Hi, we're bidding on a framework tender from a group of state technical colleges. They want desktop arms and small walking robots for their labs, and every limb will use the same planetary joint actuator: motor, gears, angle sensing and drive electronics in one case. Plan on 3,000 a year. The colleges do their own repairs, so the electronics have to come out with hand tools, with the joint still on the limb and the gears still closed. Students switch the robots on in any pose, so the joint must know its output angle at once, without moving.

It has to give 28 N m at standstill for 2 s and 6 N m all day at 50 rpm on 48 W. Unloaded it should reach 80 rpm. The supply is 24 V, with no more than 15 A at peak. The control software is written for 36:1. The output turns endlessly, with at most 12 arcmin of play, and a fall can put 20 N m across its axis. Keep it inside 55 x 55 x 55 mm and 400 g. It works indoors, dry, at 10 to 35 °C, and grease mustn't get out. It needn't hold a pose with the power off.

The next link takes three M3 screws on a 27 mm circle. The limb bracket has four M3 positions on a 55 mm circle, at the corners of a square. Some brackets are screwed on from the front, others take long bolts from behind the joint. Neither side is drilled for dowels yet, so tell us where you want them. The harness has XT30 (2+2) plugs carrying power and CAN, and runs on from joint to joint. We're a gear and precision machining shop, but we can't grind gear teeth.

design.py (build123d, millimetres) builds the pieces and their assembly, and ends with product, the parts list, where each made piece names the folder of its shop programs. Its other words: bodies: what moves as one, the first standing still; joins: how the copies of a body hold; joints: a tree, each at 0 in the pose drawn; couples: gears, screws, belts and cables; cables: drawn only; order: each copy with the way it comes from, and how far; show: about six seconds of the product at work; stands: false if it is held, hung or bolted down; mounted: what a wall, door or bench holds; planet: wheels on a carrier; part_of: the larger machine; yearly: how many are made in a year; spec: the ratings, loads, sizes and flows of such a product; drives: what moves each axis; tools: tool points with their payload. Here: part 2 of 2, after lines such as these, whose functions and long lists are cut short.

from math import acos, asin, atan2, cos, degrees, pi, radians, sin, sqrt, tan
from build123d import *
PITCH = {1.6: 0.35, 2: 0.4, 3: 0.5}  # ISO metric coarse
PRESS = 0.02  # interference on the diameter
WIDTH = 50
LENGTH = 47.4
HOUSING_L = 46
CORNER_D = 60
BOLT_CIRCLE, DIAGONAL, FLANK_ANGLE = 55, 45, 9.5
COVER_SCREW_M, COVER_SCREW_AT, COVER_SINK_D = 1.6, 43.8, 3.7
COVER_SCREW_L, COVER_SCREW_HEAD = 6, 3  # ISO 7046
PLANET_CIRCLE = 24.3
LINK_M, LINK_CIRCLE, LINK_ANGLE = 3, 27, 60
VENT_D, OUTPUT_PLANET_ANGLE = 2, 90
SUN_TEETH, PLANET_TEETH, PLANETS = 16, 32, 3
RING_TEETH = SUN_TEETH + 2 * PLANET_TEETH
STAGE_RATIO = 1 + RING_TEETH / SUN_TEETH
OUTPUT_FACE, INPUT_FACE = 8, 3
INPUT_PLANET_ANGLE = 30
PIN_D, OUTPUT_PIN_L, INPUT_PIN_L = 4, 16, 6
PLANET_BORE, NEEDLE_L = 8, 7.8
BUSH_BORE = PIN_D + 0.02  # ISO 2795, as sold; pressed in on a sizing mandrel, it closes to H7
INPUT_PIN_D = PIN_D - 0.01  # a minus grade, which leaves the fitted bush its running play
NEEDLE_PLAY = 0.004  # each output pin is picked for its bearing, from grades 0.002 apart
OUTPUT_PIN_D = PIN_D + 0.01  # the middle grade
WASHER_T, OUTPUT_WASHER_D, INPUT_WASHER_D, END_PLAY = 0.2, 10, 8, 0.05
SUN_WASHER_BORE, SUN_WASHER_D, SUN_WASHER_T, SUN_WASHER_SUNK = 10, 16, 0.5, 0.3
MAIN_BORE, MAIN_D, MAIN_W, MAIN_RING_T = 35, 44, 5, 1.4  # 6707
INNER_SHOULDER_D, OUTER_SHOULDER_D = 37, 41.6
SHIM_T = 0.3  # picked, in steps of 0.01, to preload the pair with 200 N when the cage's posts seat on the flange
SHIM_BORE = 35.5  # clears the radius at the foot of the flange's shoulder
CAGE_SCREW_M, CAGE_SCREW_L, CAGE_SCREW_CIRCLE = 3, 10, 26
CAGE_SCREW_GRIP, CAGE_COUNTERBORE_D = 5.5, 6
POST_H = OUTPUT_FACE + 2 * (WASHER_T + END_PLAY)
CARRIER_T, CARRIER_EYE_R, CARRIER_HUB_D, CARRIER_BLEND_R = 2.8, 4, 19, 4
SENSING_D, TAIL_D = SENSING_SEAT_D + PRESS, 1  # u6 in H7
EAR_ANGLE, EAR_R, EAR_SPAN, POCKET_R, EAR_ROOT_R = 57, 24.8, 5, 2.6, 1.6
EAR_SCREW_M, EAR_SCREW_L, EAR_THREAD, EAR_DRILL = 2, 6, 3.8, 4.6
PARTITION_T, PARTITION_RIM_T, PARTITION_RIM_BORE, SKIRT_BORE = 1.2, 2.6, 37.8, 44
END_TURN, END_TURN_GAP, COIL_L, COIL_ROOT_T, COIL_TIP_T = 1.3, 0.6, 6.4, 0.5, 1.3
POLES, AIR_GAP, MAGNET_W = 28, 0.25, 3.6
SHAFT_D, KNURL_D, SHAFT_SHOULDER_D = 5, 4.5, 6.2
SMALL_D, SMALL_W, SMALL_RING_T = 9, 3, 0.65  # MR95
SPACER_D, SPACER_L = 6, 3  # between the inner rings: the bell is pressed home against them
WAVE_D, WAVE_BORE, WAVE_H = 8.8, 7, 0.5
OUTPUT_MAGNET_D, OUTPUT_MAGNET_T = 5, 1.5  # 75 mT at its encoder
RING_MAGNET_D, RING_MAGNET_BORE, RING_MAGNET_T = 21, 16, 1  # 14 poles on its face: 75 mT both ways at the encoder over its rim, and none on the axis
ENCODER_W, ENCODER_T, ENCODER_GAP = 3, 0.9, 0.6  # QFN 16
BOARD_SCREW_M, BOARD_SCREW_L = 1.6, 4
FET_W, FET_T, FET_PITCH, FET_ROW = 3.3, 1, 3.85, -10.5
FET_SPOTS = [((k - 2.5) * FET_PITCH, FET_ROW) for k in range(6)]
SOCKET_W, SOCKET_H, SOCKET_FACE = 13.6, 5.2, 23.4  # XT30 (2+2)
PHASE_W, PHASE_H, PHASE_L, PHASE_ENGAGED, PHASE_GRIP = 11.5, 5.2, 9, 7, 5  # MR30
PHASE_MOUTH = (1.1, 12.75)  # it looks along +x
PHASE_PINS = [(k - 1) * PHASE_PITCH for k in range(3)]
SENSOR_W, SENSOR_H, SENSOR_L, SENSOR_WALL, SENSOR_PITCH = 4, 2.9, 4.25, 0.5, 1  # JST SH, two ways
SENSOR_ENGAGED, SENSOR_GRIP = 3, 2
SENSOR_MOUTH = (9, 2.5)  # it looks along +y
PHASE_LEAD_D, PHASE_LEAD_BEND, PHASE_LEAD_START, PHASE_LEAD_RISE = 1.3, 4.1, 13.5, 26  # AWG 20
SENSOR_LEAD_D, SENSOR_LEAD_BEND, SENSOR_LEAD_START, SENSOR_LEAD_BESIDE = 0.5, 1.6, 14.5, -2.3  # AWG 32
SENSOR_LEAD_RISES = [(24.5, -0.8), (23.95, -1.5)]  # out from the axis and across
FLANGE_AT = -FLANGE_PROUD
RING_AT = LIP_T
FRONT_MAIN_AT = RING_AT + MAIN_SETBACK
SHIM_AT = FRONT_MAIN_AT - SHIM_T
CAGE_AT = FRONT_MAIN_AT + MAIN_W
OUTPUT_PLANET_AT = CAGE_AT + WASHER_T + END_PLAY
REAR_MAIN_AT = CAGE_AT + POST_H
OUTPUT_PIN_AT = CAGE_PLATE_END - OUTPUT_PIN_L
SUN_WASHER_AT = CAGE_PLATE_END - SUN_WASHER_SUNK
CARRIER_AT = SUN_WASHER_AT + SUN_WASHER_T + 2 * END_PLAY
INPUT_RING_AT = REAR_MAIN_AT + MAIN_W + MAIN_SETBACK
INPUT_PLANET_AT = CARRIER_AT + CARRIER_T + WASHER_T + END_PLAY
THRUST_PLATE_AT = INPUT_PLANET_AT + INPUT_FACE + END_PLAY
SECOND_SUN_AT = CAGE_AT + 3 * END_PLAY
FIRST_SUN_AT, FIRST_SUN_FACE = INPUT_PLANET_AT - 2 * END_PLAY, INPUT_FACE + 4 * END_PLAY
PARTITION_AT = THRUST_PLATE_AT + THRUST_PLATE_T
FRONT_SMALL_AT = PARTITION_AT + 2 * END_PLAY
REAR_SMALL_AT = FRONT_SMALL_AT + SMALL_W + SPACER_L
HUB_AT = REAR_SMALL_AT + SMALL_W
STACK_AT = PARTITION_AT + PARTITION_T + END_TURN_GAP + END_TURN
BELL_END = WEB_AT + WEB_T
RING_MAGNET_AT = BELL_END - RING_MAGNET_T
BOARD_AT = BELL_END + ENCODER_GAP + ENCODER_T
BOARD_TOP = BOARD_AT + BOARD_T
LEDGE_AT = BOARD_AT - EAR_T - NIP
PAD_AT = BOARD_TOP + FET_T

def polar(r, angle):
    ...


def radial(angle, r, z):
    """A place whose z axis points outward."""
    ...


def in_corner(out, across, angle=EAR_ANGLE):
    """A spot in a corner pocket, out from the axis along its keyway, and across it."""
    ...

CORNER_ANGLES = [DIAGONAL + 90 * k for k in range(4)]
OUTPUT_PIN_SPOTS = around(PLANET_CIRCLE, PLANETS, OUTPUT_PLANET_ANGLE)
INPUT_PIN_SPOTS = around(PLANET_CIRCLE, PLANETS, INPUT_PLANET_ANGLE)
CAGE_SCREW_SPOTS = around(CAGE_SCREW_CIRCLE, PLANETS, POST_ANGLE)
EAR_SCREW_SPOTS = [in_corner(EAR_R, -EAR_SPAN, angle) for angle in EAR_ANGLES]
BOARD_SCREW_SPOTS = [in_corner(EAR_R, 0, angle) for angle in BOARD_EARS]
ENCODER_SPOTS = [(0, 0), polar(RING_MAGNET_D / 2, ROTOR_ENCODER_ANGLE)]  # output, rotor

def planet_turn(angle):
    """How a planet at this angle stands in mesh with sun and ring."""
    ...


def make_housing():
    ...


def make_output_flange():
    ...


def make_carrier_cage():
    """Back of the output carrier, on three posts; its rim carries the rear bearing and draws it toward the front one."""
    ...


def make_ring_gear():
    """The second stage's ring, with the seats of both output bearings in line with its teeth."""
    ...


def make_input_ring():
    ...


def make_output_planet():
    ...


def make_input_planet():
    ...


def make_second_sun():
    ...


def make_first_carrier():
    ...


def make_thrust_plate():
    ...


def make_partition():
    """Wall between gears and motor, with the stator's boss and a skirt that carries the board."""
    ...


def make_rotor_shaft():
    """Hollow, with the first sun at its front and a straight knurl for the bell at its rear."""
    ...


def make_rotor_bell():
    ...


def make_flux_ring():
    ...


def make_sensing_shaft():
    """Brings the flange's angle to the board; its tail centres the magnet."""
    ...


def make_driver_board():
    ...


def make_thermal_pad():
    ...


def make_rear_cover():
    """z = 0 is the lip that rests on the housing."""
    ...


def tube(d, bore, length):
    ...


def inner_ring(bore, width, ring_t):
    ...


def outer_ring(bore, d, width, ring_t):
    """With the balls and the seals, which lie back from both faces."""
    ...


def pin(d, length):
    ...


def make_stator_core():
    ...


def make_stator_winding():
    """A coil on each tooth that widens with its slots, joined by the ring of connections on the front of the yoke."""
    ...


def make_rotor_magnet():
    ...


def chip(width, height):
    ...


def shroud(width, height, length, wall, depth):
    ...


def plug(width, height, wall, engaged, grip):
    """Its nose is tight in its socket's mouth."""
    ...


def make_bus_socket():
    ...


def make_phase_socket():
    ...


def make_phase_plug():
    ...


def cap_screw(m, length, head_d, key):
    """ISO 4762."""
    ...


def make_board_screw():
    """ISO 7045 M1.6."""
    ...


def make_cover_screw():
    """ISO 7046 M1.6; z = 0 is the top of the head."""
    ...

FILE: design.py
# ================================================================ assembly
AXIS = Pos(0, 0, WIDTH / 2) * Rot(-90, 0, 0)  # the actuator lies on its side, flange toward -y


def at(station, spot=(0, 0), turn=0):
    return AXIS * Pos(*spot, station) * Rot(0, 0, turn)


def where(station, spot=(0, 0)):
    return [round(v, 3) for v in at(station, spot).position]


def planet_places(station, start):
    return [at(station, polar(PLANET_CIRCLE / 2, a), planet_turn(a)) for a in (start + k * 360 / PLANETS for k in range(PLANETS))]


if __name__ == "__main__":
    output_planet, input_planet = make_output_planet(), make_input_planet()
    output_pin, input_pin = pin(OUTPUT_PIN_D, OUTPUT_PIN_L), pin(INPUT_PIN_D, INPUT_PIN_L)
    main_inner, main_outer = inner_ring(MAIN_BORE, MAIN_W, MAIN_RING_T), outer_ring(MAIN_BORE, MAIN_D, MAIN_W, MAIN_RING_T)
    needle_bearing = tube(PLANET_BORE, OUTPUT_PIN_D + NEEDLE_PLAY, NEEDLE_L)
    bush = tube(PLANET_BORE + PRESS, BUSH_BORE, INPUT_FACE)
    output_washer, input_washer = tube(OUTPUT_WASHER_D, PIN_D + 0.1, WASHER_T), tube(INPUT_WASHER_D, PIN_D + 0.1, WASHER_T)
    small_inner, small_outer = inner_ring(SHAFT_D, SMALL_W, SMALL_RING_T), outer_ring(SHAFT_D, SMALL_D, SMALL_W, SMALL_RING_T)
    magnet, bus_socket = make_rotor_magnet(), make_bus_socket()
    mosfet, encoder = chip(FET_W, FET_T), chip(ENCODER_W, ENCODER_T)
    cage_screw, ear_screw = cap_screw(CAGE_SCREW_M, CAGE_SCREW_L, 5.5, 2.5), cap_screw(EAR_SCREW_M, EAR_SCREW_L, 3.8, 1.5)
    board_screw, cover_screw = make_board_screw(), make_cover_screw()
    cover_screw_r = (CORNER_D - COVER_SINK_D + COVER_SCREW_HEAD) / 2

    assembly = Compound(children=[
        at(0) * make_housing(),  # Housing-1
        at(FLANGE_AT) * make_output_flange(),  # Output flange-1
        at(FLANGE_AT) * make_sensing_shaft(),  # Sensing shaft-1
        at(SHIM_AT) * tube(INNER_SHOULDER_D, SHIM_BORE, SHIM_T),  # Preload shim-1
        *[at(station) * main_inner for station in (FRONT_MAIN_AT, REAR_MAIN_AT)],  # Output bearing inner ring
        *[at(station) * main_outer for station in (FRONT_MAIN_AT, REAR_MAIN_AT)],  # Output bearing outer ring
        *[at(OUTPUT_PIN_AT, spot) * output_pin for spot in OUTPUT_PIN_SPOTS],  # Output pin
        *[at(CAGE_AT, spot) * output_washer for spot in OUTPUT_PIN_SPOTS],  # Thrust washer
        *[at(OUTPUT_PLANET_AT + (OUTPUT_FACE - NEEDLE_L) / 2, spot) * needle_bearing for spot in OUTPUT_PIN_SPOTS],  # Needle bearing
        *[place * output_planet for place in planet_places(OUTPUT_PLANET_AT, OUTPUT_PLANET_ANGLE)],  # Output planet
        *[at(REAR_MAIN_AT - WASHER_T, spot) * output_washer for spot in OUTPUT_PIN_SPOTS],  # Thrust washer
        at(CAGE_AT) * make_carrier_cage(),  # Carrier cage-1
        *[at(CAGE_AT + CAGE_SCREW_GRIP, spot) * cage_screw for spot in CAGE_SCREW_SPOTS],  # Cage screw
        at(RING_AT) * make_ring_gear(),  # Ring gear-1
        at(INPUT_RING_AT) * make_input_ring(),  # Input ring-1
        at(SUN_WASHER_AT) * tube(SUN_WASHER_D, SUN_WASHER_BORE, SUN_WASHER_T),  # Carrier washer-1
        at(SECOND_SUN_AT) * make_second_sun(),  # Second sun-1
        at(CARRIER_AT) * make_first_carrier(),  # First carrier-1
        *[at(CARRIER_AT, spot) * input_pin for spot in INPUT_PIN_SPOTS],  # Input pin
        *[at(CARRIER_AT + CARRIER_T, spot) * input_washer for spot in INPUT_PIN_SPOTS],  # Input washer
        *[place * input_planet for place in planet_places(INPUT_PLANET_AT, INPUT_PLANET_ANGLE)],  # Input planet
        *[at(INPUT_PLANET_AT, spot) * bush for spot in INPUT_PIN_SPOTS],  # Planet bush
        at(THRUST_PLATE_AT) * make_thrust_plate(),  # Thrust plate-1
        at(PARTITION_AT) * make_partition(),  # Partition-1
        *[at(BOARD_AT, spot) * ear_screw for spot in EAR_SCREW_SPOTS],  # Partition screw
        at(STACK_AT) * make_stator_core(),  # Motor stator-1
        at(STACK_AT) * make_stator_winding(),  # Stator winding-1
        *[at(station) * small_inner for station in (FRONT_SMALL_AT, REAR_SMALL_AT)],  # Rotor bearing inner ring
        *[at(station) * small_outer for station in (FRONT_SMALL_AT, REAR_SMALL_AT)],  # Rotor bearing outer ring
        at(REAR_SMALL_AT - SPACER_L) * tube(SPACER_D, SHAFT_D + 0.1, SPACER_L),  # Bearing spacer-1
        at(REAR_SMALL_AT - WAVE_H) * tube(WAVE_D, WAVE_BORE, WAVE_H),  # Wave washer-1
        at(FIRST_SUN_AT) * make_rotor_shaft(),  # Rotor shaft-1
        at(HUB_AT) * make_rotor_bell(),  # Rotor bell-1
        at(STACK_AT) * make_flux_ring(),  # Rotor flux ring-1
        *[at(STACK_AT, turn=k * 360 / POLES) * magnet for k in range(POLES)],  # Rotor magnet
        at(RING_MAGNET_AT) * tube(RING_MAGNET_D, RING_MAGNET_BORE, RING_MAGNET_T),  # Motor encoder magnet-1
        at(BELL_END - OUTPUT_MAGNET_T) * tube(OUTPUT_MAGNET_D, TAIL_D, OUTPUT_MAGNET_T),  # Output encoder magnet-1
        at(BOARD_AT) * make_driver_board(),  # Driver board-1
        *[at(BOARD_AT - ENCODER_T, spot) * encoder for spot in ENCODER_SPOTS],  # Encoder
        *[at(BOARD_TOP, spot) * mosfet for spot in FET_SPOTS],  # MOSFET
        *[at(BOARD_TOP, polar(SOCKET_FACE, turn), turn) * bus_socket for turn in (0, 180)],  # Bus socket
        at(BOARD_TOP, PHASE_MOUTH) * make_phase_socket(),  # Phase socket-1
        at(BOARD_TOP, PHASE_MOUTH) * make_phase_plug(),  # Phase plug-1
        at(BOARD_TOP, SENSOR_MOUTH, 90) * shroud(SENSOR_W, SENSOR_H, SENSOR_L, SENSOR_WALL, SENSOR_ENGAGED),  # Thermistor socket-1
        at(BOARD_TOP, SENSOR_MOUTH, 90) * plug(SENSOR_W, SENSOR_H, SENSOR_WALL, SENSOR_ENGAGED, SENSOR_GRIP),  # Thermistor plug-1
        *[at(BOARD_TOP, spot) * board_screw for spot in BOARD_SCREW_SPOTS],  # Board screw
        at(PAD_AT, (0, FET_ROW)) * make_thermal_pad(),  # Thermal pad-1
        at(HOUSING_L) * make_rear_cover(),  # Rear cover-1
        *[AXIS * radial(a, cover_screw_r, COVER_SCREW_AT) * cover_screw for a in CORNER_ANGLES],  # Cover screw
    ])


# ================================================================ product
def copies(name, count, first=1):
    return [f"{name}-{k}" for k in range(first, first + count)]


def made(folder, material, finish):
    return {"folder": folder, "material": material, "finish": finish}


def bought(name, material, finish, grams, **more):
    return {"bought": name, "material": material, "finish": finish, "grams": grams, **more}


def hinge(name, on, station, spot=(0, 0)):
    return {"name": name, "type": "hinge", "on": on, "moves": name, "at": where(station, spot), "axis": FRONT}


def put(*names, way=(0, 1, 0), travel=50):
    return {"put": list(names), "from": list(way), "travel": travel}


def outward(angle):
    return [round(v, 6) for v in (cos(radians(angle)), 0, -sin(radians(angle)))]


def motor_lead(d, bend, colour, start, floor, rise, end, entry):
    """From the winding down into the duct, out along it at the station floor, up the keyway, and over the board's edge into a plug.

    start and rise are spots in the corner; end is the station and spot of the plug's contact, which is entered along the angle entry.
    """
    (top, contact), foot = end, Vector(in_corner(*rise))
    swing = bend if entry > EAR_ANGLE + 180 else -bend
    centre = Vector(contact) + Vector(polar(swing, entry + 90))
    inward = degrees(atan2((centre - foot).Y, (centre - foot).X) - asin(swing / (centre - foot).length))
    along_duct = outward(EAR_ANGLE)
    way = [(STACK_AT - END_TURN - d / 2 + END_PLAY, in_corner(*start), along_duct),
           (floor, in_corner(PARTITION_RIM_BORE / 2 - d, start[1]), along_duct), (floor, in_corner(rise[0] - bend, start[1]), along_duct),
           (floor + bend, in_corner(rise[0], start[1]), REAR), (HUB_AT - SMALL_W, in_corner(rise[0], start[1]), REAR),
           (LEDGE_AT - d, foot, REAR), (top - bend, foot, REAR), (top, foot + Vector(polar(bend, inward)), outward(inward)),
           (top, centre - Vector(polar(swing, inward + 90)), outward(inward)), (top, contact, outward(entry))]
    return {"d": d, "finish": f"{colour} plastic", "through": [["housing", where(station, tuple(spot)[:2]), heading] for station, spot, heading in way]}


def phase_lead(k):
    across = (k - 1) * (PHASE_LEAD_D + END_PLAY)
    contact = (PHASE_MOUTH[0] + PHASE_GRIP, PHASE_MOUTH[1] + PHASE_PINS[k])
    return motor_lead(PHASE_LEAD_D, PHASE_LEAD_BEND, ("red", "yellow", "blue")[k], (PHASE_LEAD_START, across), PARTITION_AT + PHASE_LEAD_D / 2 + END_PLAY,
                      (PHASE_LEAD_RISE, across), (BOARD_TOP + PHASE_H / 2, contact), 180)


def thermistor_lead(k):
    contact = (SENSOR_MOUTH[0] + (k - 0.5) * SENSOR_PITCH, SENSOR_MOUTH[1] + SENSOR_GRIP)
    return motor_lead(SENSOR_LEAD_D, SENSOR_LEAD_BEND, "white", (SENSOR_LEAD_START + 2 * k * SENSOR_LEAD_D, SENSOR_LEAD_BESIDE),
                      PARTITION_AT + (k + 0.75) * (SENSOR_LEAD_D + END_PLAY), SENSOR_LEAD_RISES[k], (BOARD_TOP + SENSOR_H / 2, contact), 270)


FRONT, REAR = [0, -1, 0], [0, 1, 0]
GEAR_STEEL, SILVER = "case-hardening steel 16MnCr5", "aluminium"
MAIN_BEARING = "thin-section ball bearing 6707-2RS C3 35x44x5"
SMALL_BEARING = "ball bearing MR95ZZ 5x9x3"
STATOR = "frameless outer-rotor motor stator 38x8, 24 slots, wound, class H, with NTC 10k thermistor, 24 V 13.3 A peak"
OUTPUT_PLANETS, INPUT_PLANETS = copies("output planet", PLANETS), copies("input planet", PLANETS)
PLANET_RATIO = -RING_TEETH / PLANET_TEETH

product = {
    "name": "Planetary joint actuator, 50 mm, 36:1",
    "yearly": 3000,
    "pieces": {
        "Housing": made("housing", "aluminium 6061-T6", SILVER),
        "Output flange": made("output_flange", "aluminium 7075-T6", SILVER),
        "Carrier cage": made("carrier_cage", "aluminium 7075-T6", SILVER),
        "Ring gear": made("ring_gear", "alloy steel 42CrMo4", "steel"),
        "Input ring": made("input_ring", "alloy steel 42CrMo4", "steel"),
        "Output planet": made("output_planet", GEAR_STEEL, "steel"),
        "Input planet": made("input_planet", GEAR_STEEL, "steel"),
        "Second sun": made("second_sun", GEAR_STEEL, "steel"),
        "First carrier": made("first_carrier", "steel C45", "steel"),
        "Thrust plate": made("thrust_plate", "spring steel", "steel"),
        "Partition": made("partition", "aluminium 6061-T6", SILVER),
        "Rotor shaft": made("rotor_shaft", GEAR_STEEL, "steel"),
        "Rotor bell": made("rotor_bell", "aluminium 7075-T6", SILVER),
        "Rotor flux ring": made("flux_ring", "mild steel S235", "blackened steel"),
        "Sensing shaft": made("sensing_shaft", "stainless steel 303", "stainless steel"),
        "Driver board": made("driver_board", "FR4", "black plastic"),
        "Thermal pad": made("thermal_pad", "silicone", "light blue rubber"),
        "Rear cover": made("rear_cover", "aluminium 7075-T6", SILVER),
        "Output bearing inner ring": bought(MAIN_BEARING, "steel", "steel", 6),
        "Output bearing outer ring": bought(MAIN_BEARING, "steel", "steel", 9),
        "Rotor bearing inner ring": bought(SMALL_BEARING, "steel", "steel", 0.2),
        "Rotor bearing outer ring": bought(SMALL_BEARING, "steel", "steel", 0.4),
        "Wave washer": bought("wave washer 7x8.8, free height 1.0", "spring steel", "blackened steel", 0.02),
        "Bearing spacer": bought("ground spacer sleeve 5x6x3", "steel", "steel", 0.2),
        "Preload shim": bought("precision shim ring 35.5x37x0.3", "spring steel", "steel", 0.2),
        "Output pin": bought("hardened bearing roller 4x16, graded 4.002 to 4.020", "bearing steel 100Cr6", "steel", 1.6),
        "Input pin": bought("hardened bearing roller 4x6, graded 3.990 to 3.992", "bearing steel 100Cr6", "steel", 0.6),
        "Needle bearing": bought("drawn-cup needle bearing HK0408 4x8x8", "steel", "steel", 1.6),
        "Planet bush": bought("sintered bronze bush ISO 2795 4x8x3", "sintered bronze", "bronze", 0.75),
        "Thrust washer": bought("hardened shim washer 4x10x0.2", "spring steel", "steel", 0.1),
        "Input washer": bought("shim washer DIN 988 4x8x0.2", "spring steel", "steel", 0.06),
        "Carrier washer": bought("shim washer DIN 988 10x16x0.5", "spring steel", "steel", 0.48),
        "Motor stator": bought(STATOR, "steel", "dark grey paint", 31),
        "Stator winding": bought(STATOR, "copper", "copper", 15),
        "Rotor magnet": bought("motor rotor arc magnet N48SH 3.6x1.25x8", "NdFeB", "nickel", 0.27),
        "Motor encoder magnet": bought("ring magnet 21x16x1, 14 poles, axial", "NdFeB", "nickel", 1.1),
        "Output encoder magnet": bought("ring magnet 5x1x1.5, diametric", "NdFeB", "nickel", 0.2),
        "Encoder": bought("14-bit magnetic angle sensor MA732, 3.3 V, filter adjustable from 23 Hz to 6 kHz", "epoxy", "black plastic", 0.03),
        "MOSFET": bought("MOSFET CSD19537Q3, 100 V 50 A", "epoxy", "black plastic", 0.03),
        "Bus socket": bought("socket XT30PW(2+2)-M, 15 A, 30 A peak", "PA6", "black plastic", 1.6),
        "Phase socket": bought("socket MR30PW-M, 3 ways, 15 A, 30 A peak", "PA6", "yellow plastic", 1.5),
        "Phase plug": bought("plug MR30-FB, 3 ways, 15 A, 30 A peak", "PA6", "yellow plastic", 1.2),
        "Thermistor socket": bought("socket JST SM02B-SRSS-TB, 2 ways, 1 A", "PA6", "white plastic", 0.06),
        "Thermistor plug": bought("plug JST SHR-02V-S, 2 ways, 1 A", "PA6", "white plastic", 0.03),
        "Cage screw": {"bought": f"ISO4762 M{CAGE_SCREW_M}x{CAGE_SCREW_L}"},
        "Partition screw": {"bought": f"ISO4762 M{EAR_SCREW_M}x{EAR_SCREW_L}"},
        "Board screw": {"bought": f"ISO7045 M{BOARD_SCREW_M}x{BOARD_SCREW_L}"},
        "Cover screw": bought(f"countersunk cross-recess screw ISO 7046 M{COVER_SCREW_M}x{COVER_SCREW_L} A2", "stainless steel 304", "stainless steel", 0.1, threads=[
            {"male": True, "d": COVER_SCREW_M, "pitch": PITCH[COVER_SCREW_M], "from": [0, 0, (COVER_SCREW_M - COVER_SCREW_HEAD) / 2], "to": [0, 0, -COVER_SCREW_L]}]),
    },
    # Washers turn freely, at speeds of their own; they are counted with a neighbour
    "bodies": {
        "housing": ["Housing-1"],
        "output": ["Output flange-1", "Sensing shaft-1", "Preload shim-1", "Carrier cage-1", "Carrier washer-1", "Output encoder magnet-1", *copies("Output bearing inner ring", 2),
                   *copies("Output pin", PLANETS), *copies("Thrust washer", 2 * PLANETS), *copies("Cage screw", PLANETS)],
        **{body: [f"Output planet-{k}", f"Needle bearing-{k}"] for k, body in enumerate(OUTPUT_PLANETS, 1)},
        "first carrier": ["First carrier-1", "Second sun-1", *copies("Input pin", PLANETS), *copies("Input washer", PLANETS)],
        **{body: [f"Input planet-{k}", f"Planet bush-{k}"] for k, body in enumerate(INPUT_PLANETS, 1)},
        "rotor": ["Rotor shaft-1", "Rotor bell-1", "Rotor flux ring-1", "Motor encoder magnet-1", "Bearing spacer-1",
                  *copies("Rotor bearing inner ring", 2), *copies("Rotor magnet", POLES)],
    },
    # Every screw is set with medium threadlocker, and both gear stages are packed with grease; neither is a piece
    "joins": [
        ["Sensing shaft-1", "Output flange-1", "press"],
        ["Output encoder magnet-1", "Sensing shaft-1", "glue"],
        ["Output bearing inner ring-1", "Output flange-1", "press"],
        ["Output bearing inner ring-2", "Carrier cage-1", "press"],
        *[[name, "Output flange-1", "press"] for name in copies("Output pin", PLANETS)],
        *[[f"Needle bearing-{k}", f"Output planet-{k}", "press"] for k in range(1, PLANETS + 1)],
        *[[name, "Housing-1", "press"] for name in ("Ring gear-1", "Input ring-1")],  # by their lugs
        ["Second sun-1", "First carrier-1", "press"],
        *[[name, "First carrier-1", "press"] for name in copies("Input pin", PLANETS)],
        *[[f"Planet bush-{k}", f"Input planet-{k}", "press"] for k in range(1, PLANETS + 1)],
        ["Motor stator-1", "Partition-1", "glue"],
        ["Rotor bearing outer ring-1", "Partition-1", "glue"],
        *[[name, "Rotor shaft-1", "press"] for name in copies("Rotor bearing inner ring", 2)],
        ["Rotor bell-1", "Rotor shaft-1", "press"],  # the press's ram holds the bell, and its mandrel in the shaft's bore keeps the magnets off the teeth
        ["Rotor flux ring-1", "Rotor bell-1", "glue"],
        *[[name, "Rotor flux ring-1", "glue"] for name in copies("Rotor magnet", POLES)],
        ["Motor encoder magnet-1", "Rotor bell-1", "glue"],
        *[[name, "Driver board-1", "solder"] for name in (*copies("Encoder", 2), *copies("MOSFET", 6), *copies("Bus socket", 2), "Phase socket-1", "Thermistor socket-1")],
        ["Phase plug-1", "Phase socket-1", "press"],
        ["Thermistor plug-1", "Thermistor socket-1", "press"],
        ["Thermal pad-1", "Rear cover-1", "glue"],  # self-adhesive on one side
    ],
    "joints": [
        hinge("output", "housing", CAGE_AT + POST_H / 2),
        *[hinge(body, "output", OUTPUT_PLANET_AT + OUTPUT_FACE / 2, spot) for body, spot in zip(OUTPUT_PLANETS, OUTPUT_PIN_SPOTS)],
        hinge("first carrier", "housing", CARRIER_AT),
        *[hinge(body, "first carrier", INPUT_PLANET_AT + INPUT_FACE / 2, spot) for body, spot in zip(INPUT_PLANETS, INPUT_PIN_SPOTS)],
        hinge("rotor", "housing", REAR_SMALL_AT - SPACER_L / 2),
    ],
    "couples": [
        *[{"follows": body, "drive": "output", "ratio": PLANET_RATIO, "between": [f"Output planet-{k}", "Ring gear-1"], "planet": True} for k, body in enumerate(OUTPUT_PLANETS, 1)],
        {"follows": "first carrier", "drive": "output", "ratio": STAGE_RATIO, "between": ["Second sun-1", "Output planet-1"], "planet": True},
        *[{"follows": body, "drive": "first carrier", "ratio": PLANET_RATIO, "between": [f"Input planet-{k}", "Input ring-1"], "planet": True} for k, body in enumerate(INPUT_PLANETS, 1)],
        {"follows": "rotor", "drive": "first carrier", "ratio": STAGE_RATIO, "between": ["Rotor shaft-1", "Input planet-1"], "planet": True},
    ],
    "drives": [{"joint": "output", "by": ["Motor stator-1", "Rotor magnet-1"], "rated": 6, "peak": 28, "speed": 480, "brake": False}],
    # No payload is rated: this is what 6 N m balances on a link of 100 mm, put at the flange's centre
    "tools": [{"on": "Output flange-1", "at": where(FLANGE_AT), "payload_kg": 6.1}],
    # Supply: 24 V (12 to 60 V), 2 A rated, 13.3 A peak, in at either bus socket and on to the next joint at the other. Every part on it
    # is rated 100 V or more, above the clamp's 97 V. The robot's supply takes the braking energy; if it is cut off, the controller shorts the phases at 65 V.
    # 12 V, 0.1 A, from the board's first step-down converter: gate driver and second converter.
    # 3.3 V, 0.15 A, from the second: controller, both encoders, CAN FD transceiver, both thermistors, power light.
    # Motor: gate driver, which trips at 0.4 V across a MOSFET (21 A hot), and six MOSFETs; one AWG 20 PTFE lead and one 15 A contact a phase.
    # The winding takes 95 W at 13.3 A and warms 16 K a second: its thermistor, on two AWG 32 leads and a plug of its own, cuts the current back from 120 C.
    # All five leads are bedded in silicone in the partition's duct, and rise outside its skirt.
    # Encoders: soldered under the board, on the controller's SPI. The rotor's reads 7 periods a turn; the output's tells which, and its
    # magnet's 4 mT at the rotor's encoder is taken off by its own angle. The rotor's filter is set to 1.5 kHz, so that commutation follows
    # at full torque; the output's to 23 Hz, for its full resolution. Commands: CAN FD on the signal contacts of both bus sockets.
    # There is no brake and no fan. The robot's supply has a 15 A fuse for each chain, and its controller keeps the joints' current limits within that.
    # A bus command or timeout disables the gate driver; the robot's stop button cuts the supply.
    "cables": [*[phase_lead(k) for k in range(3)], *[thermistor_lead(k) for k in range(2)]],

    "order": [
        *[{"group": body, "steps": [{"put": [f"Output planet-{k}"]}, put(f"Needle bearing-{k}")]} for k, body in enumerate(OUTPUT_PLANETS, 1)],
        {"group": "cage", "steps": [{"put": ["Carrier cage-1"]}, put("Output bearing inner ring-2", "Output bearing outer ring-2", way=FRONT)]},
        {"group": "output", "steps": [
            {"put": ["Output flange-1"]}, put(*copies("Output pin", PLANETS)), put("Preload shim-1"),
            put("Output bearing inner ring-1", "Output bearing outer ring-1"), put("Ring gear-1"),
            put(*copies("Thrust washer", PLANETS)), *[put("@" + body) for body in OUTPUT_PLANETS],
            put(*copies("Thrust washer", PLANETS, PLANETS + 1)), put("@cage"), put(*copies("Cage screw", PLANETS))]},
        {"group": "first carrier", "steps": [
            {"put": ["First carrier-1"]}, put("Second sun-1", way=FRONT), put(*copies("Input pin", PLANETS))]},
        *[{"group": body, "steps": [{"put": [f"Input planet-{k}"]}, put(f"Planet bush-{k}")]} for k, body in enumerate(INPUT_PLANETS, 1)],
        {"group": "rotor", "steps": [
            {"put": ["Rotor bell-1"]}, put("Rotor flux ring-1", way=FRONT), put(*copies("Rotor magnet", POLES), way=FRONT), put("Motor encoder magnet-1")]},
        {"group": "motor", "steps": [
            {"put": ["Partition-1"]}, put("Motor stator-1", "Stator winding-1"),
            put("Rotor bearing inner ring-1", "Rotor bearing outer ring-1", way=FRONT), put("Rotor shaft-1", way=FRONT),
            put("Bearing spacer-1"), put("Wave washer-1"), put("Rotor bearing inner ring-2", "Rotor bearing outer ring-2"), put("@rotor")]},
        {"group": "driver", "steps": [
            {"put": ["Driver board-1"]}, put(*copies("Encoder", 2), way=FRONT), put(*copies("MOSFET", 6)),
            put("Thermistor socket-1"), put("Phase socket-1"), put(*copies("Bus socket", 2))]},
        {"group": "cover", "steps": [{"put": ["Rear cover-1"]}, put("Thermal pad-1", way=FRONT)]},
        {"put": ["Housing-1"]}, put("@output"), put("Input ring-1"), put("Carrier washer-1"), put("@first carrier"),
        put(*copies("Input washer", PLANETS)), *[put("@" + body) for body in INPUT_PLANETS], put("Thrust plate-1"),
        put("@motor"), put(*copies("Partition screw", 4)),
        # a hollow punch presses the sensing shaft in by its shoulder, before the brittle magnet is on it
        put("Sensing shaft-1"), put("Output encoder magnet-1"), put("@driver"), put(*copies("Board screw", 3)),
        # both plugs are drawn back toward their leads, which bow up out of the open housing
        {"put": ["Phase plug-1"], "path": [[PHASE_ENGAGED + 0.1, 0, 0], [0, 20, 0]]},
        {"put": ["Thermistor plug-1"], "path": [[0, 0, -SENSOR_ENGAGED - 0.1], [0, 20, 0]]},
        put("@cover"),
        *[put(f"Cover screw-{k}", way=outward(a), travel=10) for k, a in enumerate(CORNER_ANGLES, 1)],
    ],
    "show": [{"move": {"output": 120}, "seconds": 1.5}, {"move": {"output": -90}, "seconds": 1.5}, {"move": {"output": 360}, "seconds": 3, "steady": True}],
    "stands": False,
    "mounted": ["Housing-1"],
    "part_of": "robot limb",
    "spec": {
        "size": [WIDTH, LENGTH, WIDTH], "grams": 360, "volts": 24, "watts": 48,
        "mates": [["Output flange-1", f"PCD {LINK_CIRCLE}"], ["Housing-1", f"PCD {BOLT_CIRCLE}"]],
        "loads": [{"joint": "output", "newton_metres": 28}],
    },
}
